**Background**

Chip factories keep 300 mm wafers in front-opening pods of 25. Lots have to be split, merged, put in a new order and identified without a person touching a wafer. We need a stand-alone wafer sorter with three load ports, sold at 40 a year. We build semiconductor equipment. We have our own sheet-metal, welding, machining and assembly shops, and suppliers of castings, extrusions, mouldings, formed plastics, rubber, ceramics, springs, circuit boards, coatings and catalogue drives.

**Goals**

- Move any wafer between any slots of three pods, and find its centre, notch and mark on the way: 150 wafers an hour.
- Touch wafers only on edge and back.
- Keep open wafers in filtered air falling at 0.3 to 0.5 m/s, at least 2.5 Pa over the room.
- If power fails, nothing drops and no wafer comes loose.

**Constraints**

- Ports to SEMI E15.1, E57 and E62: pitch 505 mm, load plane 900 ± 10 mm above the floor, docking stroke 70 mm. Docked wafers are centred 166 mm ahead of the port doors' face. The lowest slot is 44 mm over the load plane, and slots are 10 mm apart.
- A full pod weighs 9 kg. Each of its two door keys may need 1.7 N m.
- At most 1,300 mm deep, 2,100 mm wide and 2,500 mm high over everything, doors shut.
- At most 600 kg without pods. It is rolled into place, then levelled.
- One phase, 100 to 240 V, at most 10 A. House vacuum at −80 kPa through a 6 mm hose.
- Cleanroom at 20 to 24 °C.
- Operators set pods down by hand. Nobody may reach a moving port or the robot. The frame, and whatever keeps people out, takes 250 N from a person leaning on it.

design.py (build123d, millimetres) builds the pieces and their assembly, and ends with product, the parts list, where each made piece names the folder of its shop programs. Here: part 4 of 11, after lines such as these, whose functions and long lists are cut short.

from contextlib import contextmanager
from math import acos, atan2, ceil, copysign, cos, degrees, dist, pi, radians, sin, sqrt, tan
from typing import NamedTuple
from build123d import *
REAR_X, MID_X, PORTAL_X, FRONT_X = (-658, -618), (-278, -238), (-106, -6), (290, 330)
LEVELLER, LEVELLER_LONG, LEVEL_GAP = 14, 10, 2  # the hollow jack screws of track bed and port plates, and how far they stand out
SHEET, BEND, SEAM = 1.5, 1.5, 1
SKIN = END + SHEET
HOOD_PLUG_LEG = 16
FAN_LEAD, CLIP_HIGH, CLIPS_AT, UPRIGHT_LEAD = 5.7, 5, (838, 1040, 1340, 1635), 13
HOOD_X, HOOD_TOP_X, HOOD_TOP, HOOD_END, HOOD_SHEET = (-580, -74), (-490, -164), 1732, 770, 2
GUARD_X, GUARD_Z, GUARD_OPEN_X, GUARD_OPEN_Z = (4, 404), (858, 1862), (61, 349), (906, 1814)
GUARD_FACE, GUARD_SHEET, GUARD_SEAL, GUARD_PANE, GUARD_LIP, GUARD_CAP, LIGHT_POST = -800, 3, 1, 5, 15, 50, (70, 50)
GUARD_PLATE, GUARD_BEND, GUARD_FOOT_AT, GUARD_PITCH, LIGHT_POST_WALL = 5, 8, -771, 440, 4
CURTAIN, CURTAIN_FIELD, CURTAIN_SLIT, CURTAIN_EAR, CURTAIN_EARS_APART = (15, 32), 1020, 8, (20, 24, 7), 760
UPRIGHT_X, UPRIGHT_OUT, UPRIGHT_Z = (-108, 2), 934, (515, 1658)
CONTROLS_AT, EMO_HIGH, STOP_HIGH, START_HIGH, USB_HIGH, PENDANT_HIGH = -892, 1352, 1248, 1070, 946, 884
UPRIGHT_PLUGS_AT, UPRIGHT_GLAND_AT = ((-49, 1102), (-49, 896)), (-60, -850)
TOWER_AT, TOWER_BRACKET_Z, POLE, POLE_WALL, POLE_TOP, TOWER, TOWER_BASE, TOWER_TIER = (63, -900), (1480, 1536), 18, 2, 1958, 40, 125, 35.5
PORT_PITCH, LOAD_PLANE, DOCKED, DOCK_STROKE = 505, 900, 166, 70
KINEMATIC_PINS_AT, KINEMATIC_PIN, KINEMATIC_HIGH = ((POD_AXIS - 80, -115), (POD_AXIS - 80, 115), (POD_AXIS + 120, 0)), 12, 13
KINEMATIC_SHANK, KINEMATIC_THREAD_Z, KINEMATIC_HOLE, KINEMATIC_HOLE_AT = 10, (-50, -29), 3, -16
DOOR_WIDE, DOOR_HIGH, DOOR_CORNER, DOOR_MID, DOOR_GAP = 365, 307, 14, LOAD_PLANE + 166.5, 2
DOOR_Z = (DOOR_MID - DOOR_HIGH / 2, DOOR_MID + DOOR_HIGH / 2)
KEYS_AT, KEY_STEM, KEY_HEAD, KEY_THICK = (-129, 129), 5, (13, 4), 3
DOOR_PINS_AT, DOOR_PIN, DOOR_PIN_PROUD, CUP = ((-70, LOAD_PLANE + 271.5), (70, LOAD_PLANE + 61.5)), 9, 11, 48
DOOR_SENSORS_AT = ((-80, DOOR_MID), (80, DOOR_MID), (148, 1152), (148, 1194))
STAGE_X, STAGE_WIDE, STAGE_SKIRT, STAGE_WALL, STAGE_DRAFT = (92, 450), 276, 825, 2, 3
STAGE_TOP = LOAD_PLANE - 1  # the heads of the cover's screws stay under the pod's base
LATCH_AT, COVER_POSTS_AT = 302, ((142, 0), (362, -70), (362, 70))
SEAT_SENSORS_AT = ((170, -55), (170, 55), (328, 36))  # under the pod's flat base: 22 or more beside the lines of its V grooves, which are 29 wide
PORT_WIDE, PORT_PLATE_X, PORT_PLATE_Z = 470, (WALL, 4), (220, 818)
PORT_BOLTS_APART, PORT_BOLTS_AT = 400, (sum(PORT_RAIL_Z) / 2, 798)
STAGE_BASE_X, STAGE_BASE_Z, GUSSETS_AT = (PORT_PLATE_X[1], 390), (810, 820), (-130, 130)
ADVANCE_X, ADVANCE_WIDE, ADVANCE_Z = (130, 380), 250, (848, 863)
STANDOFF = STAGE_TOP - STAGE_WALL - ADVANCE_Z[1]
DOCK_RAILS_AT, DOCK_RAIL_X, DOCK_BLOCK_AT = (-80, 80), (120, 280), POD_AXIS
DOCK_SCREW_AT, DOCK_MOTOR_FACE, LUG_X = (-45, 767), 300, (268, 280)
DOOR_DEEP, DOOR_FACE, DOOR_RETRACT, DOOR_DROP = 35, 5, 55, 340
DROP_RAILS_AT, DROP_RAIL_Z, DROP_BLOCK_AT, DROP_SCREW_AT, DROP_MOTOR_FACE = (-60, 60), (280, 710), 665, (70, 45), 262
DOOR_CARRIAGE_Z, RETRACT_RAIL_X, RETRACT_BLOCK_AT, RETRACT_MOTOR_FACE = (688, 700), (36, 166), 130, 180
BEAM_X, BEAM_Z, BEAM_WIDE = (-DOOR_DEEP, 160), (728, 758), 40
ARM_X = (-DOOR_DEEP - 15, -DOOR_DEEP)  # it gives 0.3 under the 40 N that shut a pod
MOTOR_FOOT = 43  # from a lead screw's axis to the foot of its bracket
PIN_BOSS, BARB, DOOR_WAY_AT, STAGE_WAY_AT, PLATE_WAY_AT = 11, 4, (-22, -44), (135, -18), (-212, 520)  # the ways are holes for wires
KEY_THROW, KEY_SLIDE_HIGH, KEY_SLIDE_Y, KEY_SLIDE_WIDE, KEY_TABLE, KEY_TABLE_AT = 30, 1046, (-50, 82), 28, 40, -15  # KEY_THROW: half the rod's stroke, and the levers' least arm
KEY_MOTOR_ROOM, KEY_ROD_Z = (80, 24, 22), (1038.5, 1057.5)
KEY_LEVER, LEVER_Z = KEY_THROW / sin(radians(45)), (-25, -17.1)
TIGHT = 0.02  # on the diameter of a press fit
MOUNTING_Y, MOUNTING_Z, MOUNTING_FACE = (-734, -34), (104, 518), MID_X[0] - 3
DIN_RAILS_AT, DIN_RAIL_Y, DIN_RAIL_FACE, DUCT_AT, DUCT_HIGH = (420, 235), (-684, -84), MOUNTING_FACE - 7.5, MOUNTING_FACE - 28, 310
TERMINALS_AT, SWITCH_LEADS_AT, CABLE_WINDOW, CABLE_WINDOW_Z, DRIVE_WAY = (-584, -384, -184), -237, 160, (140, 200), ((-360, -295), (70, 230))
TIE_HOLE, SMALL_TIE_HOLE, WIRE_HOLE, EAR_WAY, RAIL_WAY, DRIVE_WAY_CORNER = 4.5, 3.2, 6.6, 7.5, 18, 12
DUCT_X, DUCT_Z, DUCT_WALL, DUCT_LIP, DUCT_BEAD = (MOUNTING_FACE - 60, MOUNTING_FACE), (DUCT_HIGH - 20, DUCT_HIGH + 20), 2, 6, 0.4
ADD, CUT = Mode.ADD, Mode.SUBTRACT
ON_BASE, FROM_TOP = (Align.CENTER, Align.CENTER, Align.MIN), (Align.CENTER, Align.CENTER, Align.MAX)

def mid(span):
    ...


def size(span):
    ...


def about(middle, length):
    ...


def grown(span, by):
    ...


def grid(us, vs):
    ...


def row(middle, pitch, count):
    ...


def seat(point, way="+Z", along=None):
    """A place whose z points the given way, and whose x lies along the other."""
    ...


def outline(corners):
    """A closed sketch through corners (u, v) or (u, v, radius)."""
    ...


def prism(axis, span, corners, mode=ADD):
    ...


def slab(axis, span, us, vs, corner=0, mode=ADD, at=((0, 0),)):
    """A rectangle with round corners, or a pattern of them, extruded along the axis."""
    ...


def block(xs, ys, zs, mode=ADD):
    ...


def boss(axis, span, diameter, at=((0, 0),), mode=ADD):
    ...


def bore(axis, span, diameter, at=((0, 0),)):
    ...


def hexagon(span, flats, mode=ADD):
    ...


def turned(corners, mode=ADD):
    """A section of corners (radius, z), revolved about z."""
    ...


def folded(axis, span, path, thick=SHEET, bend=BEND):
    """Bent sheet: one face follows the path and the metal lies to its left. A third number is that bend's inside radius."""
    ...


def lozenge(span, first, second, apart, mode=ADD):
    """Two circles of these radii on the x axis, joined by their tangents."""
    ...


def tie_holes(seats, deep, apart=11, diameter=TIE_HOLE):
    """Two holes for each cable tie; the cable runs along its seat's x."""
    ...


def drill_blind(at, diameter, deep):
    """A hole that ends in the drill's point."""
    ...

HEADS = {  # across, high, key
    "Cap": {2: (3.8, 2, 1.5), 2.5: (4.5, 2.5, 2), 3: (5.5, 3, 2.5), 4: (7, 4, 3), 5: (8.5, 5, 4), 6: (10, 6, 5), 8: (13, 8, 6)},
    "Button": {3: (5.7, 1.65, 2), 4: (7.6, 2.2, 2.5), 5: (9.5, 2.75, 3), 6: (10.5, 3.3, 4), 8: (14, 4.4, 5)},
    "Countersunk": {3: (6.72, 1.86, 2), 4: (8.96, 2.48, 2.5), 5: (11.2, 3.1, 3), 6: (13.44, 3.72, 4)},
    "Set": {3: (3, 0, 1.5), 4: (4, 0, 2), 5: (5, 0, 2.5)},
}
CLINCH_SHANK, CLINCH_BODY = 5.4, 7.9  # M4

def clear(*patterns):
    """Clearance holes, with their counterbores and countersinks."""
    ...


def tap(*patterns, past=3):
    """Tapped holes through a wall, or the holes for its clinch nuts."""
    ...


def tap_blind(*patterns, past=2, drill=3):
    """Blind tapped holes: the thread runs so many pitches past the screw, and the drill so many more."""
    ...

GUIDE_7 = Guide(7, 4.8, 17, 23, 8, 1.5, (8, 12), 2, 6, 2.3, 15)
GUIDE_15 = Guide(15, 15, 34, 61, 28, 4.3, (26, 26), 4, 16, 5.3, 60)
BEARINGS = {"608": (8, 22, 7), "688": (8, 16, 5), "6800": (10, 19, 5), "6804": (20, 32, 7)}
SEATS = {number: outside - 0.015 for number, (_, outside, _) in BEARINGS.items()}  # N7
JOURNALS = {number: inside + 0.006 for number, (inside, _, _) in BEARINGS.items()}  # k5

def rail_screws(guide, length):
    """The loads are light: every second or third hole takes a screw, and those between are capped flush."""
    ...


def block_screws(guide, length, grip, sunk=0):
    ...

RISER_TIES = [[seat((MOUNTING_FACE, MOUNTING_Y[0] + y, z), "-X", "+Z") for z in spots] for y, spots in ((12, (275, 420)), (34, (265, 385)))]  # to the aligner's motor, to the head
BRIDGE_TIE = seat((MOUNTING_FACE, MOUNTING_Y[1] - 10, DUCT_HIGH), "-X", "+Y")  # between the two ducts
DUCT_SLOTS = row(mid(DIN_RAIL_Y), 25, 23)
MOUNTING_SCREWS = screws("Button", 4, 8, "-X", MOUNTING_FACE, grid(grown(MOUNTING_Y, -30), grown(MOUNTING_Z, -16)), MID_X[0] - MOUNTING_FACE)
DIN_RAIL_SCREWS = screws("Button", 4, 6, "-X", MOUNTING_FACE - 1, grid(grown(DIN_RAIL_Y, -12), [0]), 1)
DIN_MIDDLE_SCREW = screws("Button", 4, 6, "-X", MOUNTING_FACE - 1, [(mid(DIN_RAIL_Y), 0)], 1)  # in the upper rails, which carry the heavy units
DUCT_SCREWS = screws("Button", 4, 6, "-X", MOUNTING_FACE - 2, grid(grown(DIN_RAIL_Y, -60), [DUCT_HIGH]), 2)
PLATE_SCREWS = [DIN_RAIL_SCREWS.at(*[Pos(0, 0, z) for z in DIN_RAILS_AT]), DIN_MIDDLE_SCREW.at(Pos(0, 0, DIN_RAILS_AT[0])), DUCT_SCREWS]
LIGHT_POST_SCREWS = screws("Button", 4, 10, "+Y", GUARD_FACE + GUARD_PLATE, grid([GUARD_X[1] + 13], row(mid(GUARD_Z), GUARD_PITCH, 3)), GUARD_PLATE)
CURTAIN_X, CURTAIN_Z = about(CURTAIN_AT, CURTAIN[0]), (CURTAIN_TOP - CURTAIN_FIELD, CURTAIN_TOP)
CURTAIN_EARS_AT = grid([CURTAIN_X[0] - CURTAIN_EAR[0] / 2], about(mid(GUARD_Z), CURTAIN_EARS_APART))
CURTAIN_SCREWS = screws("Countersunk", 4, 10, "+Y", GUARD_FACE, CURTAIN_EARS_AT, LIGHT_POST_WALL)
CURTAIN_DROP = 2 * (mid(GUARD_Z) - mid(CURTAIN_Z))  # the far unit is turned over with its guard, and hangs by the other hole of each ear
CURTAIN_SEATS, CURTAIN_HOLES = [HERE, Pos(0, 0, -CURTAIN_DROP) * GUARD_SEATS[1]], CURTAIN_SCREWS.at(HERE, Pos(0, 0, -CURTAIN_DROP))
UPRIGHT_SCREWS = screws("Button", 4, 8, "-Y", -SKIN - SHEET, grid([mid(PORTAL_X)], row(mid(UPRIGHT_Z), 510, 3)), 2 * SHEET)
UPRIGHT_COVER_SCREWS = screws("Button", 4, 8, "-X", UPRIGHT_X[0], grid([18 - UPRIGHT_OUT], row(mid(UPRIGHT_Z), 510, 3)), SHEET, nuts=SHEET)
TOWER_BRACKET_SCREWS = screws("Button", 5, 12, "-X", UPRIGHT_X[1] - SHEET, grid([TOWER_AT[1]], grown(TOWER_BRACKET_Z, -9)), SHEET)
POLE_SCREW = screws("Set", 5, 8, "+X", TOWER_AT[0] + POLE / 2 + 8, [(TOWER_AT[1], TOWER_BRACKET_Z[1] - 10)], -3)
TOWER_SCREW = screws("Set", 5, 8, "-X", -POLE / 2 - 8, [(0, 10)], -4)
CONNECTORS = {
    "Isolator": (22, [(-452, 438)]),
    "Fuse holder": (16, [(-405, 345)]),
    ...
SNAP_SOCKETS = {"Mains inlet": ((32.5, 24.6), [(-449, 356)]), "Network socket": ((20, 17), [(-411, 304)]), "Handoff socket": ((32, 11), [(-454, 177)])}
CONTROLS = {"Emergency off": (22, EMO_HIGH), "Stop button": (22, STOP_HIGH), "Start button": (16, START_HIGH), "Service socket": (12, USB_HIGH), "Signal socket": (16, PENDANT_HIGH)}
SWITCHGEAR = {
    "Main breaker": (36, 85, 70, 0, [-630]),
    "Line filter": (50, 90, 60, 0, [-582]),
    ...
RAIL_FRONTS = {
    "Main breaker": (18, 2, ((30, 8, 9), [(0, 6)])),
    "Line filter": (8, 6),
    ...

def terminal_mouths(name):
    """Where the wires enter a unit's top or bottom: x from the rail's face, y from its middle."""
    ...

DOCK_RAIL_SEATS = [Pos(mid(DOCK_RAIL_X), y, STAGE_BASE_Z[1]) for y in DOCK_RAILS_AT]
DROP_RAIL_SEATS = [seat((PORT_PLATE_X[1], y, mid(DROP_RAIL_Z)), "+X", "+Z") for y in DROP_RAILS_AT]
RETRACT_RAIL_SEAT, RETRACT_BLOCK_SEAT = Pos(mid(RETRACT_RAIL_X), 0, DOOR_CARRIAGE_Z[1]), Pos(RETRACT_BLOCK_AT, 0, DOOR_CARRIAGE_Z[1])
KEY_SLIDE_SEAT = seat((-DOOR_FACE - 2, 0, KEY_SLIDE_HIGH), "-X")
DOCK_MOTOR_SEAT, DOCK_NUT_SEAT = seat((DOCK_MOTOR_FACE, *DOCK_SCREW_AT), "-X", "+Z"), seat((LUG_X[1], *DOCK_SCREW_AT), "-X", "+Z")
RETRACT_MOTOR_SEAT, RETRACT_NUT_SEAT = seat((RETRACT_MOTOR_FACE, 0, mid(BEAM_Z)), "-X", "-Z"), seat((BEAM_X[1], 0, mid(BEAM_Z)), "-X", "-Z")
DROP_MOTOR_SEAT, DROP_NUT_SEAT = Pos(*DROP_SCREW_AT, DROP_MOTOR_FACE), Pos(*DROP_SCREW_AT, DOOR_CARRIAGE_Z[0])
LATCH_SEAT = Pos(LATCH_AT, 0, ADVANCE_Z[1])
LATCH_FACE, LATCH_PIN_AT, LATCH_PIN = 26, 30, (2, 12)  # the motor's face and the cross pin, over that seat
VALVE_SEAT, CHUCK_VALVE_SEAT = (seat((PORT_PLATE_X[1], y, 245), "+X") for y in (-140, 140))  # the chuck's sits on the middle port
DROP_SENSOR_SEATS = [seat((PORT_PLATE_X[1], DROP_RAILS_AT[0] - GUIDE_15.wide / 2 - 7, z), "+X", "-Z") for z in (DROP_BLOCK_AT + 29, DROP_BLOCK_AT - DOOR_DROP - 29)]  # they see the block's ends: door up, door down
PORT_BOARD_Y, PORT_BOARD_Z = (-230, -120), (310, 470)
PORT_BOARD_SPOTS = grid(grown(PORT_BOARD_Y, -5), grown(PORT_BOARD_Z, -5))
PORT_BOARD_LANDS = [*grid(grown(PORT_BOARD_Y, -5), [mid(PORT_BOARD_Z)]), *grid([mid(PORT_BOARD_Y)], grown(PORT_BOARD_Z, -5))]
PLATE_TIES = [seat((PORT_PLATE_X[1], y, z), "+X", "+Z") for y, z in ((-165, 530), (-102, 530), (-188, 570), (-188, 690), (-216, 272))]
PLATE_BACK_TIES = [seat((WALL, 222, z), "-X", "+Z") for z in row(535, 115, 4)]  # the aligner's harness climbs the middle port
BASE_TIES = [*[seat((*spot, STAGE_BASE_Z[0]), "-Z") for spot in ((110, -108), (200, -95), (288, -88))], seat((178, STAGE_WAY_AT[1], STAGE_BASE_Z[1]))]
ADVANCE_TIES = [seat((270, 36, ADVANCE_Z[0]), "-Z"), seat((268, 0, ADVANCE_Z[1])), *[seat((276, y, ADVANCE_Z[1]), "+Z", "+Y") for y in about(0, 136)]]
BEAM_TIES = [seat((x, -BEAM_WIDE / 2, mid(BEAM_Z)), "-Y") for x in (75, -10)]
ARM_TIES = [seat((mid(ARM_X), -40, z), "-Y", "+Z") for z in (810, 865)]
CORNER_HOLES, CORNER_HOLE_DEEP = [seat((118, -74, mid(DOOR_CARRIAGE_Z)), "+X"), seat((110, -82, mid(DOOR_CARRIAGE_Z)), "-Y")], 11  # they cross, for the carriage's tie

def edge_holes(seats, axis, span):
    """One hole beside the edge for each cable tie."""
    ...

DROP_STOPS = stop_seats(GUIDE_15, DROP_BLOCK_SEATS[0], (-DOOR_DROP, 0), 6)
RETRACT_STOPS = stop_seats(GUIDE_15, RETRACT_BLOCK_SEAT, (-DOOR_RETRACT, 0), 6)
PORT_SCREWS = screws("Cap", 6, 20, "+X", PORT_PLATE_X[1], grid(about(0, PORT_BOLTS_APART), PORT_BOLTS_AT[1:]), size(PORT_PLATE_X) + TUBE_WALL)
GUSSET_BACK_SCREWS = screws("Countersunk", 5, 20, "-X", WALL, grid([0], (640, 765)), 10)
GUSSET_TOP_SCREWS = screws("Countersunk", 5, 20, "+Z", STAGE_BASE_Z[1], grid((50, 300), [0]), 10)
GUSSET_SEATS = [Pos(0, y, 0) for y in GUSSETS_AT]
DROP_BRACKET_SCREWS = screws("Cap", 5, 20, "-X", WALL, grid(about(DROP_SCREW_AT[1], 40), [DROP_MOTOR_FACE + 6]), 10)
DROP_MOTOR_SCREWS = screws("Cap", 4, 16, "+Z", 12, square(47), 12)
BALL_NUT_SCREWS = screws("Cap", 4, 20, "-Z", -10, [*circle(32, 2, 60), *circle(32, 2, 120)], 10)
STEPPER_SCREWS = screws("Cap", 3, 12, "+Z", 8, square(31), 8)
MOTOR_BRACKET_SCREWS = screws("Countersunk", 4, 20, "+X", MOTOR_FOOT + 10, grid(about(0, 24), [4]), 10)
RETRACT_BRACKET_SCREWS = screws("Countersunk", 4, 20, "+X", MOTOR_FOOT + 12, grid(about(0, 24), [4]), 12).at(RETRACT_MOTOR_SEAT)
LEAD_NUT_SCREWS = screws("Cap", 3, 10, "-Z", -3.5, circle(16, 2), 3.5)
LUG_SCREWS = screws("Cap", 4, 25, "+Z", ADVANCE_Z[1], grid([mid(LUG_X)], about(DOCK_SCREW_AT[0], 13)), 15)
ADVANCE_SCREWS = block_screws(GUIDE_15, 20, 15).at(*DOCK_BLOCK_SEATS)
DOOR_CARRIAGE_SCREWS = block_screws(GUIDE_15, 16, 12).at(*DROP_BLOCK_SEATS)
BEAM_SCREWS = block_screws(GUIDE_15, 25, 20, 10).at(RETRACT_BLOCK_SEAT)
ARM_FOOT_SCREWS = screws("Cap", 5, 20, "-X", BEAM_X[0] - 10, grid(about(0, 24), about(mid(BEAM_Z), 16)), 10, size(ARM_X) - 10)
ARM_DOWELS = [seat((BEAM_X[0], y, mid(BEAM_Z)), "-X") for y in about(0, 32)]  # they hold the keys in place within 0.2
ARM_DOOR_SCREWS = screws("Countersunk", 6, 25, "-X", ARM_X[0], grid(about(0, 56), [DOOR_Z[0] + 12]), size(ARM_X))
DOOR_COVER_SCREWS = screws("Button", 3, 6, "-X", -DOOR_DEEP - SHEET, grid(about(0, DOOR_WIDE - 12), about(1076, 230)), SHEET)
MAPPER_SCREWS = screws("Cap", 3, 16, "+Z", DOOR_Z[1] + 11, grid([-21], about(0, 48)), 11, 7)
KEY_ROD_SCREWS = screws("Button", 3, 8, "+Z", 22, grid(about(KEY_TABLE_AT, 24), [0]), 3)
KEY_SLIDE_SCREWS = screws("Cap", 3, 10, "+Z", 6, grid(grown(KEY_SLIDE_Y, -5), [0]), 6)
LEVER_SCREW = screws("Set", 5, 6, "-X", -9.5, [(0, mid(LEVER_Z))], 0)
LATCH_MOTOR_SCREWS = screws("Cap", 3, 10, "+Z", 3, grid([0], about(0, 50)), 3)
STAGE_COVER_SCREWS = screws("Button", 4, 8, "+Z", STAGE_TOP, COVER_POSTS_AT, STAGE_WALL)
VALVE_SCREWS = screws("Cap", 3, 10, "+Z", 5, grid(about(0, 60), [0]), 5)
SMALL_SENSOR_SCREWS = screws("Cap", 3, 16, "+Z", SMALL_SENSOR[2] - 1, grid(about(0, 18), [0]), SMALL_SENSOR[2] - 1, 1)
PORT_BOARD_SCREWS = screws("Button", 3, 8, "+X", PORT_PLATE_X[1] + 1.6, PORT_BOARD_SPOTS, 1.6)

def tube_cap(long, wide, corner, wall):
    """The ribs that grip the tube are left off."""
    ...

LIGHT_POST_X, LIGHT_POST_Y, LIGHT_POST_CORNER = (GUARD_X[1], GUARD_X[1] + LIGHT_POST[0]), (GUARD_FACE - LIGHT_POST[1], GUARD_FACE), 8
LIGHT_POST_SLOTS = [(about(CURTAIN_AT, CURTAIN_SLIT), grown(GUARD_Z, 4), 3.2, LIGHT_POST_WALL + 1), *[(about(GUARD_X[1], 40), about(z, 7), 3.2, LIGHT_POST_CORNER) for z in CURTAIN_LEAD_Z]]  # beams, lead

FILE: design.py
def make_light_post():
    with BuildPart() as piece:
        slab("Z", grown(GUARD_Z, -2), LIGHT_POST_X, LIGHT_POST_Y, LIGHT_POST_CORNER)
        slab("Z", GUARD_Z, grown(LIGHT_POST_X, -LIGHT_POST_WALL), grown(LIGHT_POST_Y, -LIGHT_POST_WALL), LIGHT_POST_CORNER - LIGHT_POST_WALL, CUT)
        for xs, zs, corner, deep in LIGHT_POST_SLOTS:
            slab("Y", (GUARD_FACE - deep, GUARD_FACE), xs, zs, corner, CUT)
        clear(CURTAIN_SCREWS)
        tap(LIGHT_POST_SCREWS)
    return piece.part


def make_light_post_cap():
    return tube_cap(*LIGHT_POST, LIGHT_POST_CORNER, LIGHT_POST_WALL)


def make_light_curtain():
    """It looks out through the post's slit, and its foot stands out of the post's open lower end."""
    face, (long, high, thick) = GUARD_FACE - LIGHT_POST_WALL, CURTAIN_EAR
    with BuildPart() as piece:
        slab("Z", CURTAIN_Z, CURTAIN_X, (face - CURTAIN[1], face), 3)
        slab("Y", (face - thick, face), (-long / 2, long / 2 + 4), (-CURTAIN_DROP - high / 2, high / 2), at=CURTAIN_EARS_AT)
        tap(CURTAIN_HOLES, past=1)
    return piece.part


# ================================================================ control upright and signal tower
def make_upright_back():
    """Screwed to the portal post; its folded ends close the upright, its rear side takes the cover's lip, and its front lip backs the buttons' face."""
    (low, high), (rear, front), relief = UPRIGHT_Z, grown(UPRIGHT_X, -SHEET), SHEET + BEND + 0.5
    tip = -UPRIGHT_OUT + SHEET + 0.5
    with BuildPart() as piece:
        folded("X", (rear + relief, front - relief), [(tip, low), (-SKIN, low), (-SKIN, high), (tip, high)])
        folded("Z", grown(UPRIGHT_Z, -relief), [(front, -SKIN - 15), (front, -SKIN), (rear, -SKIN), (rear, tip + BEND)])
        bore("Z", (low, low + SHEET), 22.3, [UPRIGHT_GLAND_AT])
        clear(UPRIGHT_SCREWS)
        tap(UPRIGHT_COVER_SCREWS)
    return piece.part


def make_upright_cover():
    rear, front = UPRIGHT_X
    face = (front - SHEET, front)
    with BuildPart() as piece:
        folded("Z", UPRIGHT_Z, [(rear, 30 - UPRIGHT_OUT), (rear, -UPRIGHT_OUT), (front, -UPRIGHT_OUT), (front, -SKIN - 0.5)])
        for screwed, high in CONTROLS.values():
            bore("X", face, screwed + 0.3, [(CONTROLS_AT, high)])
        bore("X", face, 12, [(TOWER_AT[1], mid(TOWER_BRACKET_Z))])
        bore("Y", (-UPRIGHT_OUT, -UPRIGHT_OUT + SHEET), 16, UPRIGHT_PLUGS_AT)
        clear(UPRIGHT_COVER_SCREWS, TOWER_BRACKET_SCREWS)
    return piece.part


def make_tower_bracket():
    x, y = TOWER_AT
    with BuildPart() as piece:
        prism("Z", TOWER_BRACKET_Z, [(UPRIGHT_X[1], y - 20), (x + 19, y - 20, 6), (x + 19, y + 20, 6), (UPRIGHT_X[1], y + 20)])
        bore("Z", (TOWER_BRACKET_Z[1] - 20, TOWER_BRACKET_Z[1]), POLE, [TOWER_AT])
        bore("Z", (mid(TOWER_BRACKET_Z) - 8, TOWER_BRACKET_Z[1]), POLE - 2 * POLE_WALL, [TOWER_AT])
        bore("X", (UPRIGHT_X[1], x), 12, [(y, mid(TOWER_BRACKET_Z))])
        tap_blind(TOWER_BRACKET_SCREWS)
        tap(POLE_SCREW)
    return piece.part


def make_tower_pole():
    with BuildPart() as piece:
        boss("Z", (TOWER_BRACKET_Z[1] - 20, POLE_TOP + 20), POLE)
        bore("Z", (TOWER_BRACKET_Z[1] - 20, POLE_TOP + 20), POLE - 2 * POLE_WALL)
    return piece.part


def make_tower_base():
    with BuildPart() as piece:
        turned([(POLE / 2, 0), (18, 0), (18, 26), (17, 28), (17, 50), (TOWER / 2, 56), (TOWER / 2, TOWER_BASE), (15, TOWER_BASE), (15, TOWER_BASE + 6), (0, TOWER_BASE + 6), (0, 20), (POLE / 2, 20)])
        tap(TOWER_SCREW, past=1)
    return piece.part


def make_tower_tier():
    with BuildPart() as piece:
        turned([(15, 0), (TOWER / 2, 0), (TOWER / 2, TOWER_TIER, 1), (15, TOWER_TIER), (15, TOWER_TIER + 6), (0, TOWER_TIER + 6), (0, 7), (15, 7)])
    return piece.part


def make_tower_top_tier():
    with BuildPart() as piece:
        turned([(15, 0), (TOWER / 2, 0), (TOWER / 2, TOWER_TIER, 3), (0, TOWER_TIER), (0, 7), (15, 7)])
    return piece.part


# ---------------------------------------------------------------- panel units: z = 0 is the panel's face; a ring nut or two barbs hold each from behind
PANEL_THREAD_LONG = 12
PANEL_DEPTHS = {"Emergency off": 50, "Stop button": 50, "Start button": 32, "Service socket": 20, "Signal socket": 20, "Sensor socket": 16, "Interlock socket": 26, "Fuse holder": 40,
                "Earth post": 18, "Hood socket": 20, "Vacuum inlet": 20, "Cable gland": 13, "Isolator": 60, "Mains inlet": 26, "Network socket": 26, "Handoff socket": 26}
PANEL_THREADS = {"Cable gland": 22, "Hood socket": 12, **{name: screwed for name, (screwed, _) in {**CONNECTORS, **CONTROLS}.items()}}


def panel_unit(name, head):
    """head: the section that stands before the panel, from its rim on the panel to the axis."""
    screwed, deep = PANEL_THREADS[name], PANEL_DEPTHS[name]
    with BuildPart() as piece:
        turned([(0, -deep), (screwed / 2 - 1, -deep), (screwed / 2 - 1, -PANEL_THREAD_LONG), (screwed / 2, -PANEL_THREAD_LONG), (screwed / 2, 0), *head])
    return piece.part


def flanged_socket(name, wide, high, proud):
    xs, ys = (about(0, side) for side in SNAP_SOCKETS[name][0])
    with BuildPart() as piece:
        slab("Z", (0, proud), about(0, wide), about(0, high), 3)
        slab("Z", (-PANEL_DEPTHS[name], 0), xs, ys, 1)
        prism("Y", about(0, 6), [(xs[0] - 0.5, -SHEET), (xs[0], -7), (xs[1], -7), (xs[1] + 0.5, -SHEET)])
        slab("Z", (-16, 0), about(0, 1), ys, mode=CUT, at=grid(grown(xs, -1.5), [0]))
    return piece.part


def make_emergency_off():
    return panel_unit("Emergency off", [(14.5, 0), (14.5, 12), (9, 12), (9, 22), (20, 22), (20, 34, 6), (0, 36)])


def make_stop_button():
    return panel_unit("Stop button", [(14.5, 0), (14.5, 30, 3), (0, 31)])


def shroud(wide, deep):
    with BuildPart() as piece:
        turned([(11.15, 0), (wide / 2 - 3, 0, 4), (wide / 2, deep), (wide / 2 - 2.5, deep), (wide / 2 - 5.4, 2, 2), (11.15, 2)])
    return piece.part


def make_emergency_shroud():
    return shroud(74, 42)


def make_stop_shroud():
    return shroud(66, 41)


def make_start_button():
    return panel_unit("Start button", [(12, 0), (12, 3, 1), (8, 3), (8, 4.5), (0, 4.5)])


def make_service_socket():
    return panel_unit("Service socket", [(8, 0), (8, 3), (5, 3), (5, -6), (0, -6)])


def make_signal_socket():
    return panel_unit("Signal socket", [(10.5, 0), (10.5, 4), (6, 4), (6, -6), (0, -6)])


def make_hood_socket():
    """The fans' lead is unplugged here before the hood is lifted."""
    return panel_unit("Hood socket", [(8.5, 0), (8.5, 3), (6, 3), (6, 14), (0, 14)])


def make_hood_plug():
    """Angled: its cable leaves along x."""
    lead = SKIN + CLIP_HIGH - HOOD_END
    with BuildPart() as piece:
        turned([(6, 5), (8, 5), (8, lead + 6, 3), (0, lead + 6), (0, 14), (6, 14)])
        boss("X", (0, HOOD_PLUG_LEG), 9, [(0, lead)])
    return piece.part


def make_sensor_socket():
    return panel_unit("Sensor socket", [(5.5, 0), (5.5, 4), (3, 4), (3, -4), (0, -4)])


def make_interlock_socket():
    return panel_unit("Interlock socket", [(15.5, 0), (15.5, 4), (13, 4), (13, 14), (10, 14), (10, 2), (0, 2)])


def make_fuse_holder():
    return panel_unit("Fuse holder", [(11, 0), (11, 4), (8, 4), (8, 12, 1), (0, 12)])


def make_earth_post():
    return panel_unit("Earth post", [(5.5, 0), (5.5, 5), (2.5, 5), (2.5, 12), (0, 12)])


def make_vacuum_inlet():
    with BuildPart() as piece:
        add(panel_unit("Vacuum inlet", [(6.5, 0), (6.5, 16), (0, 16)]))
        hexagon((0, 5), 15)
        bore("Z", (-20, 16), 6)
    return piece.part


def make_cable_gland():
    with BuildPart() as piece:
        add(panel_unit("Cable gland", [(12, 0), (12, 30, 5), (0, 30)]))
        hexagon((0, 5), 27)
        hexagon((10, 22), 27)
        bore("Z", (-13, 30), UPRIGHT_LEAD)
    return piece.part


def make_isolator():
    with BuildPart() as piece:
        add(panel_unit("Isolator", [(21, 0), (21, 10, 2), (0, 10)]))
        slab("Z", (10, 26), about(0, 10), about(0, 38), 4)
    return piece.part

def make_mains_inlet():
    """IEC 60320 C20."""
    with BuildPart() as piece:
        add(flanged_socket("Mains inlet", 54, 34, 21))
        slab("Z", (2, 21), about(0, 29), about(0, 21), 3.5, CUT)
        slab("Z", (2, 18), about(0, 5), about(0, 2), at=[(0, 4), *grid(about(0, 13), [-4])])
    return piece.part


def make_network_socket():
    """IEC 60603-7 (RJ45)."""
    with BuildPart() as piece:
        add(flanged_socket("Network socket", 28, 22, 8))
        for wide, high in ((11.9, 6.85), (6.2, 8.4), (4.1, 11)):
            block(about(0, wide), (5.5 - high, 5.5), (-6, 8), CUT)
    return piece.part


def make_handoff_socket():
    """IEC 60807-3 (D-sub), shell A, with its two jack posts."""
    posts = grid(about(0, 33.3), [0])
    with BuildPart() as piece:
        add(flanged_socket("Handoff socket", 40, 14, 1))
        prism("Z", (1, 7), [(-12.75, 3.95, 2.5), (-11.35, -3.95, 2.5), (11.35, -3.95, 2.5), (12.75, 3.95, 2.5)])
        bore("Z", (2, 7), 1.2, [*grid(row(0, 2.74, 8), [1.42]), *grid(row(0, 2.74, 7), [-1.42])])
        boss("Z", (1, 7), 5, posts)
        bore("Z", (2, 7), 2.8, posts)
    return piece.part


def ring_nut(screwed):
    with BuildPart() as piece:
        hexagon((0, 4), screwed + 3 + screwed // 20 * 2)
        bore("Z", (0, 4), screwed)
    return piece.part


# ================================================================ electrics bay
def make_mounting_plate():
    with BuildPart() as piece:
        slab("X", (MOUNTING_FACE, MID_X[0]), MOUNTING_Y, MOUNTING_Z, 4)
        slab("X", (MOUNTING_FACE, MID_X[0]), about(0, CABLE_WINDOW), CABLE_WINDOW_Z, 12, CUT, grid(TERMINALS_AT, [0]))
        tie_holes([*RISER_TIES[0], *RISER_TIES[1], BRIDGE_TIE], MID_X[0] - MOUNTING_FACE)
        clear(MOUNTING_SCREWS)
        tap(*PLATE_SCREWS)
    return piece.part


def make_din_rail():
    """EN 60715 top-hat rail, 35 x 7.5."""
    face = MOUNTING_FACE
    with BuildPart() as piece:
        folded("Y", DIN_RAIL_Y, [(face - 6.5, -17.5), (face - 6.5, -13.5), (face, -13.5), (face, 13.5), (face - 6.5, 13.5), (face - 6.5, 17.5)], 1, 0.5)
        clear(DIN_RAIL_SCREWS, DIN_MIDDLE_SCREW)
    return piece.part


def make_wire_duct():
    mouth, floor = DUCT_X
    with BuildPart() as piece:
        slab("Y", DIN_RAIL_Y, DUCT_X, DUCT_Z)
        slab("Y", DIN_RAIL_Y, (mouth, mouth + DUCT_LIP / 2), grown(DUCT_Z, DUCT_BEAD))
        slab("Y", DIN_RAIL_Y, (mouth, floor - DUCT_WALL), grown(DUCT_Z, -DUCT_WALL), mode=CUT)
        slab("Z", grown(DUCT_Z, DUCT_BEAD), (mouth, floor - 10), about(0, 18), mode=CUT, at=grid([0], DUCT_SLOTS))
        clear(DUCT_SCREWS)
    return piece.part


def make_duct_cover():
    """Its lips snap over the beads of the duct's fingers."""
    mouth, (low, high), wall = DUCT_X[0], grown(DUCT_Z, DUCT_BEAD), 1.2
    with BuildPart() as piece:
        slab("Y", DIN_RAIL_Y, (mouth - wall, mouth + DUCT_LIP), grown((low, high), wall), 0.5)
        prism("Y", DIN_RAIL_Y, [(mouth, low), (mouth + DUCT_LIP / 2, low), (mouth + DUCT_LIP / 2, DUCT_Z[0]), (mouth + DUCT_LIP, low),
                                (mouth + DUCT_LIP, high), (mouth + DUCT_LIP / 2, DUCT_Z[1]), (mouth + DUCT_LIP / 2, high), (mouth, high)], CUT)
    return piece.part


def rail_unit(name):
    """A housing that clips on the top-hat rail; x = 0 is the rail's face. The terminals' levers lie in both shoulders."""
    wide, high, deep = SWITCHGEAR[name][:3]
    shoulder, step_at = 15 - deep, high / 2 - 14
    with BuildPart() as piece:
        prism("Y", about(0, wide), [(4, -high / 2), (4, high / 2), (shoulder, high / 2), (shoulder, step_at), (-deep, step_at), (-deep, -step_at), (shoulder, -step_at), (shoulder, -high / 2)])
        block((0, 1), about(0, wide), about(0, 35), CUT)
        block((1, 4), about(0, wide), about(0, 31), CUT)
        pitch, poles, *features = RAIL_FRONTS[name]
        slab("X", (shoulder, shoulder + 3), about(0, 0.6 * pitch), about(0, 5), mode=CUT, at=grid(row(0, pitch, poles), about(0, high - 14)))
        for z in about(0, high):
            slab("Z", about(z, 1), about(0, 2.4), about(0, 2.4), mode=CUT, at=terminal_mouths(name))
        for (across_y, across_z, proud), spots in features:
            slab("X", sorted((-deep, -deep - proud)), about(0, across_y), about(0, across_z), mode=ADD if proud > 0 else CUT, at=spots)
    return piece.part


def make_vacuum_valve():
    with BuildPart() as piece:
        slab("Z", (0, 5), about(0, 70), about(0, 22), 2)
        slab("Z", (5, 34), about(0, 48), about(0, 22), 2)
        boss("Z", (34, 44), 10, [(12, 0)])
        bore("X", about(0, 48), 6, [(0, 20)])
        bore("Z", (20, 44), 2.5, [(12, 0)])
        clear(VALVE_SCREWS)
    return piece.part


def make_vacuum_reservoir():
    """0.5 litres, on a foot like a valve's: it takes the holes that the chuck's valve has on the middle port."""
    with BuildPart() as piece:
        slab("Z", (0, 5), about(0, 70), about(0, 22), 2)
        slab("Z", (5, 34), about(0, 48), (-11, 19), 2)
        boss("Y", (18, 225), 60, [(0, 31)])
        bore("Y", (20, 223), 56, [(0, 31)])
        bore("X", (-24, 2), 6, [(0, 20)])
        bore("Y", (0, 21), 4, [(0, 20)])
        clear(VALVE_SCREWS)
    return piece.part


# ================================================================ standard parts
def screw(head, d, length):
    wide, high, key = HEADS[head][d]
    tip = [(0, -length), (0.39 * d, -length), (d / 2, 0.12 * d - length)]
    crowns = {"Cap": [(d / 2, 0), (wide / 2, 0), (wide / 2, 0.9 * high), (0.45 * wide, high), (0, high)],
              "Button": [(d / 2, 0), (wide / 2, 0), (wide / 2, 0.15 * high), (0.45 * wide, 0.4 * high), (0.21 * wide, high), (0, high)],
              "Countersunk": [(d / 2, -high), (wide / 2, 0), (0, 0)],
              "Set": [(d / 2, 0), (0, 0)]}
    top = crowns[head][-1][1]
    with BuildPart() as piece:
        turned(tip + crowns[head])
        hexagon((top - 0.55 * (high or d), top), key, CUT)
    return piece.part


def nut(d, flats, high):
    with BuildPart() as piece:
        hexagon((0, high), flats)
        turned([(d / 2, 0), (flats / 2, 0), (0.58 * flats, 0.09 * d), (0.58 * flats, high - 0.09 * d), (flats / 2, high), (d / 2, high)], Mode.INTERSECT)
    return piece.part


def make_clinch_nut():
    with BuildPart() as piece:
        turned([(2, -0.9), (CLINCH_SHANK / 2, -0.9), (CLINCH_SHANK / 2, 0), (CLINCH_BODY / 2, 0), (CLINCH_BODY / 2, 2), (2, 2)])
    return piece.part


def dowel(d, length):
    with BuildPart() as piece:
        boss("Z", (0, length), d)
        chamfer(piece.edges().filter_by(GeomType.CIRCLE), d / 10)
    return piece.part


def make_latch_pin():
    """A rolled pin: it closes as it goes in, and spares the gearmotor's bearings."""
    d, length = LATCH_PIN
    with BuildPart() as piece:
        boss("Z", (0, length), d)
        bore("Z", (0, length), d - 0.4)
        block(about(0, 0.3), (0, d), (0, length), CUT)
    return piece.part


def make_cover_standoff():
    with BuildPart() as piece:
        hexagon((0, STANDOFF), 7)
        bore("Z", (STANDOFF - 8, STANDOFF), 4)
        boss("Z", (-8, 0), 4)
    return piece.part


def bearing_ring(number, outer):
    inside, outside, wide = BEARINGS[number]
    split = inside + 0.32 * (outside - inside)
    with BuildPart() as piece:
        boss("Z", (0, wide), outside if outer else split)
        bore("Z", (0, wide), split + 0.1 if outer else inside)
    return piece.part


def rail_section(guide, play=0):
    half, high = guide.rail_wide / 2 + play, guide.rail_high
    side = [(half, 0), (half, 0.45 * high), (half - 0.1 * high, 0.6 * high), (half, 0.75 * high), (half, high + play)]
    return side + [(-y, z) for y, z in side[::-1]]


def guide_rail(guide, length):
    with BuildPart() as piece:
        prism("X", about(0, length), rail_section(guide))
        clear(rail_screws(guide, length))
    return piece.part


def block_holes(guide):
    return block_screws(guide, 1.25 * guide.screw - 0.5 * (guide is GUIDE_7), 0)


def guide_block(guide):
    with BuildPart() as piece:
        slab("X", about(0, guide.long), about(0, guide.wide), (guide.under, guide.high), guide.wide / 34)
        prism("X", about(0, guide.long), rail_section(guide, 0.03), CUT)
        if guide is not GUIDE_7:
            boss("X", (-guide.long / 2 - 5, 0), 6, [(0, guide.high - 6)])  # grease nipple
        tap(block_holes(guide), past=1)
    return piece.part


def motor_case(flats, long, pilot, shaft, fixing):
    """A square motor: z = 0 is its face, and the shaft points to +z."""
    with BuildPart() as piece:
        slab("Z", (-long, 0), about(0, flats), about(0, flats))
        chamfer(piece.edges().filter_by(Axis.Z), flats / 14)
        boss("Z", (0, 2), pilot)
        bore("Z", (-20, 2), shaft + 0.1)
        tap(fixing, past=1)
    return piece.part


def motor_shaft(d, long, flat=0):
    """flat: how long the flat for a set screw is, from the tip."""
    with BuildPart() as piece:
        boss("Z", (-19.9, long), d)
        if flat:
            block((d / 2 - 0.5, d), about(0, d), (long - flat, long), CUT)
    return piece.part


def flange_nut(d, body, long, flange, thick, fixing):
    """z = 0 is the face of the flange that bears; the body points to +z."""
    with BuildPart() as piece:
        boss("Z", (-thick, 0), flange)
        boss("Z", (0, long), body - 0.05)
        bore("Z", (-thick, long), d + 0.1)
        clear(fixing)
    return piece.part


def make_ball_nut():
    with BuildPart() as piece:
        add(flange_nut(12, 24, 30, 40, 10, BALL_NUT_SCREWS))
        block(about(0, 30), about(0, 40), (-10, 30), Mode.INTERSECT)
    return piece.part


def pin_holes(seats, d, deep):
    with Locations(*seats):
        Cylinder(d / 2, deep, align=FROM_TOP, mode=CUT)


# ================================================================ load port: plate, stage and door lift
def make_port_plate():
    relief = (PORT_PLATE_X[1] - 4, PORT_PLATE_X[1])
    with BuildPart() as piece:
        slab("X", PORT_PLATE_X, about(0, PORT_WIDE), PORT_PLATE_Z, 5)
        slab("X", PORT_PLATE_X, about(0, BEAM_WIDE + 30), (BEAM_Z[0] - DOOR_DROP - 8, BEAM_Z[1] + 8), 6, CUT)
        slab("X", relief, grown(PORT_BOARD_Y, 10), grown(PORT_BOARD_Z, 10), 5, CUT)
        boss("X", relief, 9, PORT_BOARD_SPOTS + PORT_BOARD_LANDS)  # the board lies on these
        clear(PORT_SCREWS, GUSSET_BACK_SCREWS.at(*GUSSET_SEATS), DROP_BRACKET_SCREWS)
        tap(rail_screws(GUIDE_15, size(DROP_RAIL_Z)).at(*DROP_RAIL_SEATS), VALVE_SCREWS.at(VALVE_SEAT, CHUCK_VALVE_SEAT), SMALL_SENSOR_SCREWS.at(*DROP_SENSOR_SEATS), PORT_BOARD_SCREWS, past=6)
        bore("X", PORT_PLATE_X, LEVELLER, grid(about(0, PORT_BOLTS_APART), PORT_BOLTS_AT[:1]))  # M14x1
        pin_holes(DROP_STOPS, 6 - TIGHT, 10)
        slab("X", PORT_PLATE_X, about(PLATE_WAY_AT[0], 14), about(PLATE_WAY_AT[1], 44), 5, CUT)
        tie_holes(PLATE_TIES + PLATE_BACK_TIES, size(PORT_PLATE_X))
    return piece.part


def make_gusset():
    back, top = PORT_PLATE_X[1], STAGE_BASE_Z[0]
    with BuildPart() as piece:
        prism("Y", about(0, 10), [(back, top), (back, 615), (back + 30, 615, 10), (330, top - 28, 10), (330, top)])
        prism("Y", about(0, 10), [(back + 35, top - 35, 10), (back + 35, 660, 10), (245, top - 35, 10)], CUT)
        tap_blind(GUSSET_BACK_SCREWS, GUSSET_TOP_SCREWS)
    return piece.part


def make_stage_base():
    """The dock lug meets the ends of its slot."""
    with BuildPart() as piece:
        slab("Z", STAGE_BASE_Z, STAGE_BASE_X, grown(GUSSETS_AT, 10), 3)
        slab("Z", STAGE_BASE_Z, (LUG_X[0] - DOCK_STROKE, LUG_X[1]), about(DOCK_SCREW_AT[0], 34), 4, CUT)
        slab("Z", STAGE_BASE_Z, about(STAGE_WAY_AT[0], 36), about(STAGE_WAY_AT[1], 24), 10, CUT)
        tie_holes(BASE_TIES, size(STAGE_BASE_Z))
        bore("Z", STAGE_BASE_Z, 17, [DROP_SCREW_AT])
        bore("Z", (STAGE_BASE_Z[0], STAGE_BASE_Z[0] + 7), SEATS["608"], [DROP_SCREW_AT])
        clear(GUSSET_TOP_SCREWS.at(*GUSSET_SEATS), MOTOR_BRACKET_SCREWS.at(DOCK_MOTOR_SEAT))
        tap(rail_screws(GUIDE_15, size(DOCK_RAIL_X)).at(*DOCK_RAIL_SEATS), past=6)
    return piece.part


def make_motor_bracket():
    with BuildPart() as piece:
        prism("Z", (0, 8), [(-22, -21, 4), (MOTOR_FOOT, -21), (MOTOR_FOOT, 21), (-22, 21, 4)])
        bore("Z", (0, 8), 22)
        clear(STEPPER_SCREWS)
        tap_blind(MOTOR_BRACKET_SCREWS)
    return piece.part


def make_advance_plate():
    (rear, front), half = ADVANCE_X, ADVANCE_WIDE / 2
    with BuildPart() as piece:
        prism("Z", ADVANCE_Z, [(rear, -half, 8), (185, -half, 8), (200, -102, 8), (front, -102, 20), (front, 102, 20), (200, 102, 8), (185, half, 8), (rear, half, 8)])
        slab("Z", ADVANCE_Z, (160, 255), about(0, 90), 12, CUT)
        bore("Z", ADVANCE_Z, KINEMATIC_SHANK, KINEMATIC_PINS_AT)  # M10x1
        bore("Z", ADVANCE_Z, 8, SEAT_SENSORS_AT)  # M8 x 1
        bore("Z", ADVANCE_Z, 4, COVER_POSTS_AT)  # M4
        tie_holes(ADVANCE_TIES, size(ADVANCE_Z))
        clear(ADVANCE_SCREWS, LUG_SCREWS)
        tap(LATCH_MOTOR_SCREWS.at(LATCH_SEAT), past=8)
    return piece.part


def make_dock_lug():
    y, z = DOCK_SCREW_AT
    with BuildPart() as piece:
        prism("X", LUG_X, [(y - 12, ADVANCE_Z[0]), (y - 12, z - 14, 4), (y + 12, z - 14, 4), (y + 12, ADVANCE_Z[0])])
        bore("X", LUG_X, 10, [DOCK_SCREW_AT])
        tap(LEAD_NUT_SCREWS.at(DOCK_NUT_SEAT), past=6)
        tap_blind(LUG_SCREWS)
    return piece.part


def make_kinematic_pin():
    """SEMI E57 coupling pin; z = 0 is the load plane. Its crowned flank holds the apex of the pod's groove at 14.5.
    It is screwed to height, 1 either way, by a bar through its cross hole, and locked by a nut."""
    r, shank, foot, shoulder = KINEMATIC_PIN / 2, KINEMATIC_SHANK / 2, KINEMATIC_THREAD_Z[0], KINEMATIC_THREAD_Z[1] + 3
    with BuildPart() as piece:
        turned([(0, foot), (shank - 0.6, foot), (shank, foot + 0.6), (shank, shoulder), (r, shoulder), (r, 8, 2), (4, 10.5, 15), (1.4, KINEMATIC_HIGH, 2), (0, KINEMATIC_HIGH)])
        bore("X", about(0, KINEMATIC_PIN), KINEMATIC_HOLE, [(0, KINEMATIC_HOLE_AT)])
    return piece.part


def make_seat_sensor():
    with BuildPart() as piece:
        turned([(0, -12), (4, -12), (4, 0), (7, 0), (7, 32), (5, 32), (5, 41, 2), (0, 41)])
    return piece.part


def stage_body(inset):
    (rear, front), half = grown(STAGE_X, -inset), STAGE_WIDE / 2 - inset
    plan = outline([(rear, -half, 14 - inset), (front - 14, 11 - half, 26 - inset), (front, -70, 120 - inset), (front, 70, 120 - inset), (front - 14, half - 11, 26 - inset), (rear, half, 14 - inset)])
    with BuildPart() as body:
        extrude(Plane.XY.offset(STAGE_SKIRT) * plan, amount=STAGE_TOP - inset - STAGE_SKIRT, taper=STAGE_DRAFT)
        fillet(body.edges().group_by(Axis.Z)[-1], 6 - inset)
    return body.part


def make_stage_cover():
    top = (STAGE_TOP - STAGE_WALL - 1, STAGE_TOP)
    with BuildPart() as piece:
        add(stage_body(0))
        add(stage_body(STAGE_WALL), mode=CUT)
        bore("Z", top, KINEMATIC_PIN + 1, KINEMATIC_PINS_AT)
        bore("Z", top, 12, SEAT_SENSORS_AT)
        slab("Z", top, about(LATCH_AT, 16), about(0, 48), 6, CUT)
        clear(STAGE_COVER_SCREWS)
    return piece.part


def make_latch_motor_case():
    with BuildPart() as piece:
        slab("Z", (0, 3), about(0, 22), about(0, 58), 3)
        slab("Z", (3, LATCH_FACE), about(0, 24), about(0, 40), 3)
        bore("Z", (6, LATCH_FACE), 6.1)
        clear(LATCH_MOTOR_SCREWS)
    return piece.part


def make_pod_latch():
    """Its T head turns into the retaining recess of the pod's base."""
    with BuildPart() as piece:
        boss("Z", (26.5, 44), 13)
        slab("Z", (44, 48), about(0, 14), about(0, 44), 5)
        bore("Z", (26.5, 35), 6)
        bore("X", about(0, 14), LATCH_PIN[0], [(0, LATCH_PIN_AT)])
    return piece.part


def make_drop_motor_bracket():
    level = (DROP_MOTOR_FACE, DROP_MOTOR_FACE + 12)
    x, y = DROP_SCREW_AT
    with BuildPart() as piece:
        prism("Z", level, [(PORT_PLATE_X[1], y - 32), (x + 32, y - 32, 5), (x + 32, y + 32, 5), (PORT_PLATE_X[1], y + 32)])
        bore("Z", level, 38, [DROP_SCREW_AT])
        clear(DROP_MOTOR_SCREWS.at(DROP_MOTOR_SEAT))
        tap_blind(DROP_BRACKET_SCREWS)
    return piece.part


def make_drop_screw():
    shoulder = STAGE_BASE_Z[0] - DROP_MOTOR_FACE
    with BuildPart() as piece:
        add(motor_shaft(12, shoulder))
        boss("Z", (shoulder, shoulder + 8), JOURNALS["608"])
    return piece.part


def make_door_carriage():
    back, top, corner = PORT_PLATE_X[1] + GUIDE_15.high, DOOR_CARRIAGE_Z[1], CORNER_HOLES[0].position.X
    with BuildPart() as piece:
        block((back, back + 12), about(0, 164), (DROP_BLOCK_AT - 22, top))
        prism("Z", DOOR_CARRIAGE_Z, [(back, -82), (corner, -82), (corner, -24, 20), (RETRACT_MOTOR_FACE + 4, -24, 4), (RETRACT_MOTOR_FACE + 4, 24, 4), (130, 24, 20), (92, 72, 10), (back + 12, 82), (back, 82)])
        bore("Z", DOOR_CARRIAGE_Z, 24, [DROP_SCREW_AT])
        for at in CORNER_HOLES:
            drill_blind(at, TIE_HOLE, CORNER_HOLE_DEEP)
        clear(DOOR_CARRIAGE_SCREWS, RETRACT_BRACKET_SCREWS)
        tap(BALL_NUT_SCREWS.at(DROP_NUT_SEAT), rail_screws(GUIDE_15, size(RETRACT_RAIL_X)).at(RETRACT_RAIL_SEAT), past=6)
        pin_holes(RETRACT_STOPS, 6 - TIGHT, size(DOOR_CARRIAGE_Z))
    return piece.part


def make_door_beam():
    with BuildPart() as piece:
        block(BEAM_X, about(0, BEAM_WIDE), BEAM_Z)
        block((RETRACT_BLOCK_AT - 20, RETRACT_BLOCK_AT + 20), (GUIDE_15.wide / 2, BEAM_WIDE / 2), (BEAM_Z[0] - 3, BEAM_Z[0]))  # set against the block's datum side
        pin_holes(ARM_DOWELS, 3 - TIGHT, 6)
        drill_blind(seat((BEAM_X[1], 0, mid(BEAM_Z)), "+X"), 10, 80)
        edge_holes(BEAM_TIES, "Z", BEAM_Z)
        clear(BEAM_SCREWS)
        tap_blind(ARM_FOOT_SCREWS, LEAD_NUT_SCREWS.at(RETRACT_NUT_SEAT))
    return piece.part


def make_door_arm():
    low, top, foot = BEAM_Z[0], DOOR_Z[0] + 23, BEAM_WIDE / 2
    with BuildPart() as piece:
        prism("X", ARM_X, [(-foot, low, 3), (foot, low, 3), (40, low + 60, 20), (40, top, 4), (-40, top, 4), (-40, low + 60, 20)])
        edge_holes(ARM_TIES, "X", ARM_X)
        clear(ARM_FOOT_SCREWS, ARM_DOOR_SCREWS)
        pin_holes([at * Pos(0, 0, size(ARM_X)) for at in ARM_DOWELS], 3 + TIGHT / 2, size(ARM_X))
    return piece.part


def make_port_board():
    with BuildPart() as piece:
        slab("Z", (0, 1.6), about(0, size(PORT_BOARD_Y)), about(0, size(PORT_BOARD_Z)), 2)
        bore("Z", (0, 1.6), 3.2, [(y - mid(PORT_BOARD_Y), z - mid(PORT_BOARD_Z)) for y, z in PORT_BOARD_SPOTS])
    return piece.part


# ================================================================ load port: door and keys
def make_port_door():
    """SEMI E62 door, milled hollow from behind for the key drive."""
    inside = -DOOR_FACE
    with BuildPart() as piece:
        slab("X", (-DOOR_DEEP, 0), about(0, DOOR_WIDE), DOOR_Z, DOOR_CORNER)
        chamfer(piece.edges().group_by(Axis.X)[-1], 1.5)
        slab("X", (-DOOR_DEEP, inside), about(0, DOOR_WIDE - 24), (DOOR_Z[0] + 30, DOOR_Z[1] - 12), 10, CUT)
        slab("X", (inside - 2, inside), KEY_SLIDE_Y, about(KEY_SLIDE_HIGH, KEY_SLIDE_WIDE - 4), 4)  # pad for the slide
        boss("X", (-17, inside), 22, grid(KEYS_AT, [DOOR_MID]))
        boss("X", (-PIN_BOSS, inside), 18, DOOR_PINS_AT)
        bore("X", (-17, 0), 10, grid(KEYS_AT, [DOOR_MID]))
        bore("X", (-2, 0), 14, grid(KEYS_AT, [DOOR_MID]))
        bore("X", (-3, 0), CUP + 2, DOOR_PINS_AT)
        bore("X", (-PIN_BOSS, 0), 6, DOOR_PINS_AT)  # M6
        bore("X", (inside, 0), 8, DOOR_SENSORS_AT)  # M8 x 1
        bore("Z", (DOOR_Z[0], DOOR_Z[0] + 30), 12, [DOOR_WAY_AT])
        bore("Z", (DOOR_Z[1] - 12, DOOR_Z[1]), 9, [(DOOR_WAY_AT[0], 0)])  # the mapping sensor's plug
        tap_blind(ARM_DOOR_SCREWS, DOOR_COVER_SCREWS, MAPPER_SCREWS)
        tap_blind(KEY_SLIDE_SCREWS.at(KEY_SLIDE_SEAT), past=1.6, drill=1.8)
    return piece.part


def make_door_cover():
    level = (-DOOR_DEEP - SHEET, -DOOR_DEEP)
    with BuildPart() as piece:
        slab("X", level, about(0, DOOR_WIDE - 1), (DOOR_Z[0] + 25, DOOR_Z[1] - 0.5), DOOR_CORNER)
        clear(DOOR_COVER_SCREWS)
    return piece.part


def make_suction_cup():
    """Drawn free: the pin's collar squeezes its floor by 20%."""
    with BuildPart() as piece:
        turned([(4.05, -3), (CUP / 2 - 3, -3), (CUP / 2, 0.5), (CUP / 2 - 1.2, 0.5), (CUP / 2 - 4, -1.5), (4.05, -1.5)])
    return piece.part


def make_registration_pin():
    """It is screwed down to its shoulder, and its collar clamps the cup; the vacuum reaches the cup through its bore and cross hole. The cups hold the pod's door, so the pin needs no spring."""
    r, tip = DOOR_PIN / 2, -PIN_BOSS - BARB
    with BuildPart() as piece:
        turned([(0, tip), (1.4, tip), (1.8, tip + 2.5), (1.5, tip + 2.5), (1.5, -PIN_BOSS), (2.3, -PIN_BOSS), (3, 0.7 - PIN_BOSS), (3, -4.6), (2.3, -4.6), (2.3, -3), (4, -3), (4, -1.8), (8, -1.8), (8, -0.6), (r, -0.6), (r, DOOR_PIN_PROUD - 2.5), (r - 1.5, DOOR_PIN_PROUD), (0, DOOR_PIN_PROUD)])
        bore("Z", (tip, 1.5), 2)
        bore("X", (0, r), 1.5, [(0, 0.5)])
        slab("Z", (-1.8, -0.6), about(0, 3), about(0, 16), mode=CUT, at=grid((-8, 8), [0]))
    return piece.part


def make_door_sensor():
    with BuildPart() as piece:
        boss("Z", (-20, -0.3), 8)
        hexagon((-DOOR_FACE - 4, -DOOR_FACE), 10)
    return piece.part


def make_mapping_sensor():
    with BuildPart() as piece:
        slab("Z", (DOOR_Z[1], DOOR_Z[1] + 18), (-33, -9), about(0, 60), 3)
        bore("X", (-10, -9), 8, grid(about(0, 24), [DOOR_Z[1] + 11]))
        clear(MAPPER_SCREWS)
    return piece.part


def make_key_bush():
    """The key's collar and its lever shut it in. Pressed into the door, its bore closes to 8.02."""
    with BuildPart() as piece:
        boss("Z", (-17, -2), 10 + 4 * TIGHT)
        bore("Z", (-17, -2), 8.1)
    return piece.part


def make_latch_key():
    """SEMI E62 key; z = 0 is the door's face."""
    with BuildPart() as piece:
        turned([(0, LEVER_Z[0]), (3.5, LEVER_Z[0]), (3.98, LEVER_Z[0] + 0.5), (3.98, -1.95), (6.7, -1.95), (6.7, -0.2), (KEY_STEM / 2, -0.2), (KEY_STEM / 2, 10), (0, 10)])
        slab("Z", (10 - KEY_THICK, 10), about(0, KEY_HEAD[1]), about(0, KEY_HEAD[0]), 1.5)
        with Locations(Rot(0, 0, 45) * Pos(4.5, 0, LEVER_Z[0])):
            Box(2, 8, 7, align=ON_BASE, mode=CUT)  # flat for the lever's screw
    return piece.part


def make_key_lever():
    with BuildPart() as piece:
        lozenge(LEVER_Z, 8.5, 4.5, KEY_LEVER)
        bore("Z", LEVER_Z, 8)
        bore("Z", LEVER_Z, 3 - TIGHT, [(KEY_LEVER, 0)])
        tap(LEVER_SCREW, past=1)
    return piece.part


def make_key_rod():
    """The levers' pins ride in the slots of its two dropped ends."""
    level, (low, top), slots = (-29, -26), KEY_ROD_Z, (DOOR_MID - KEY_LEVER - 2.5, DOOR_MID - KEY_THROW + 2.5)
    ends, foot = [y - KEY_THROW for y in KEYS_AT], slots[0] - 5
    (near, far), inner, root = grown(ends, 8), grown(ends, -8), grown(ends, -24)
    with BuildPart() as piece:
        prism("X", level, [(near, top, 3), (near, foot, 3), (inner[0], foot, 3), (root[0], low, 8), (root[1], low, 8), (inner[1], foot, 3), (far, foot, 3), (far, top, 3)])
        slab("X", level, about(0, 3.06), slots, 1.5, CUT, grid(ends, [0]))
        clear(KEY_ROD_SCREWS.at(KEY_SLIDE_SEAT))
    return piece.part
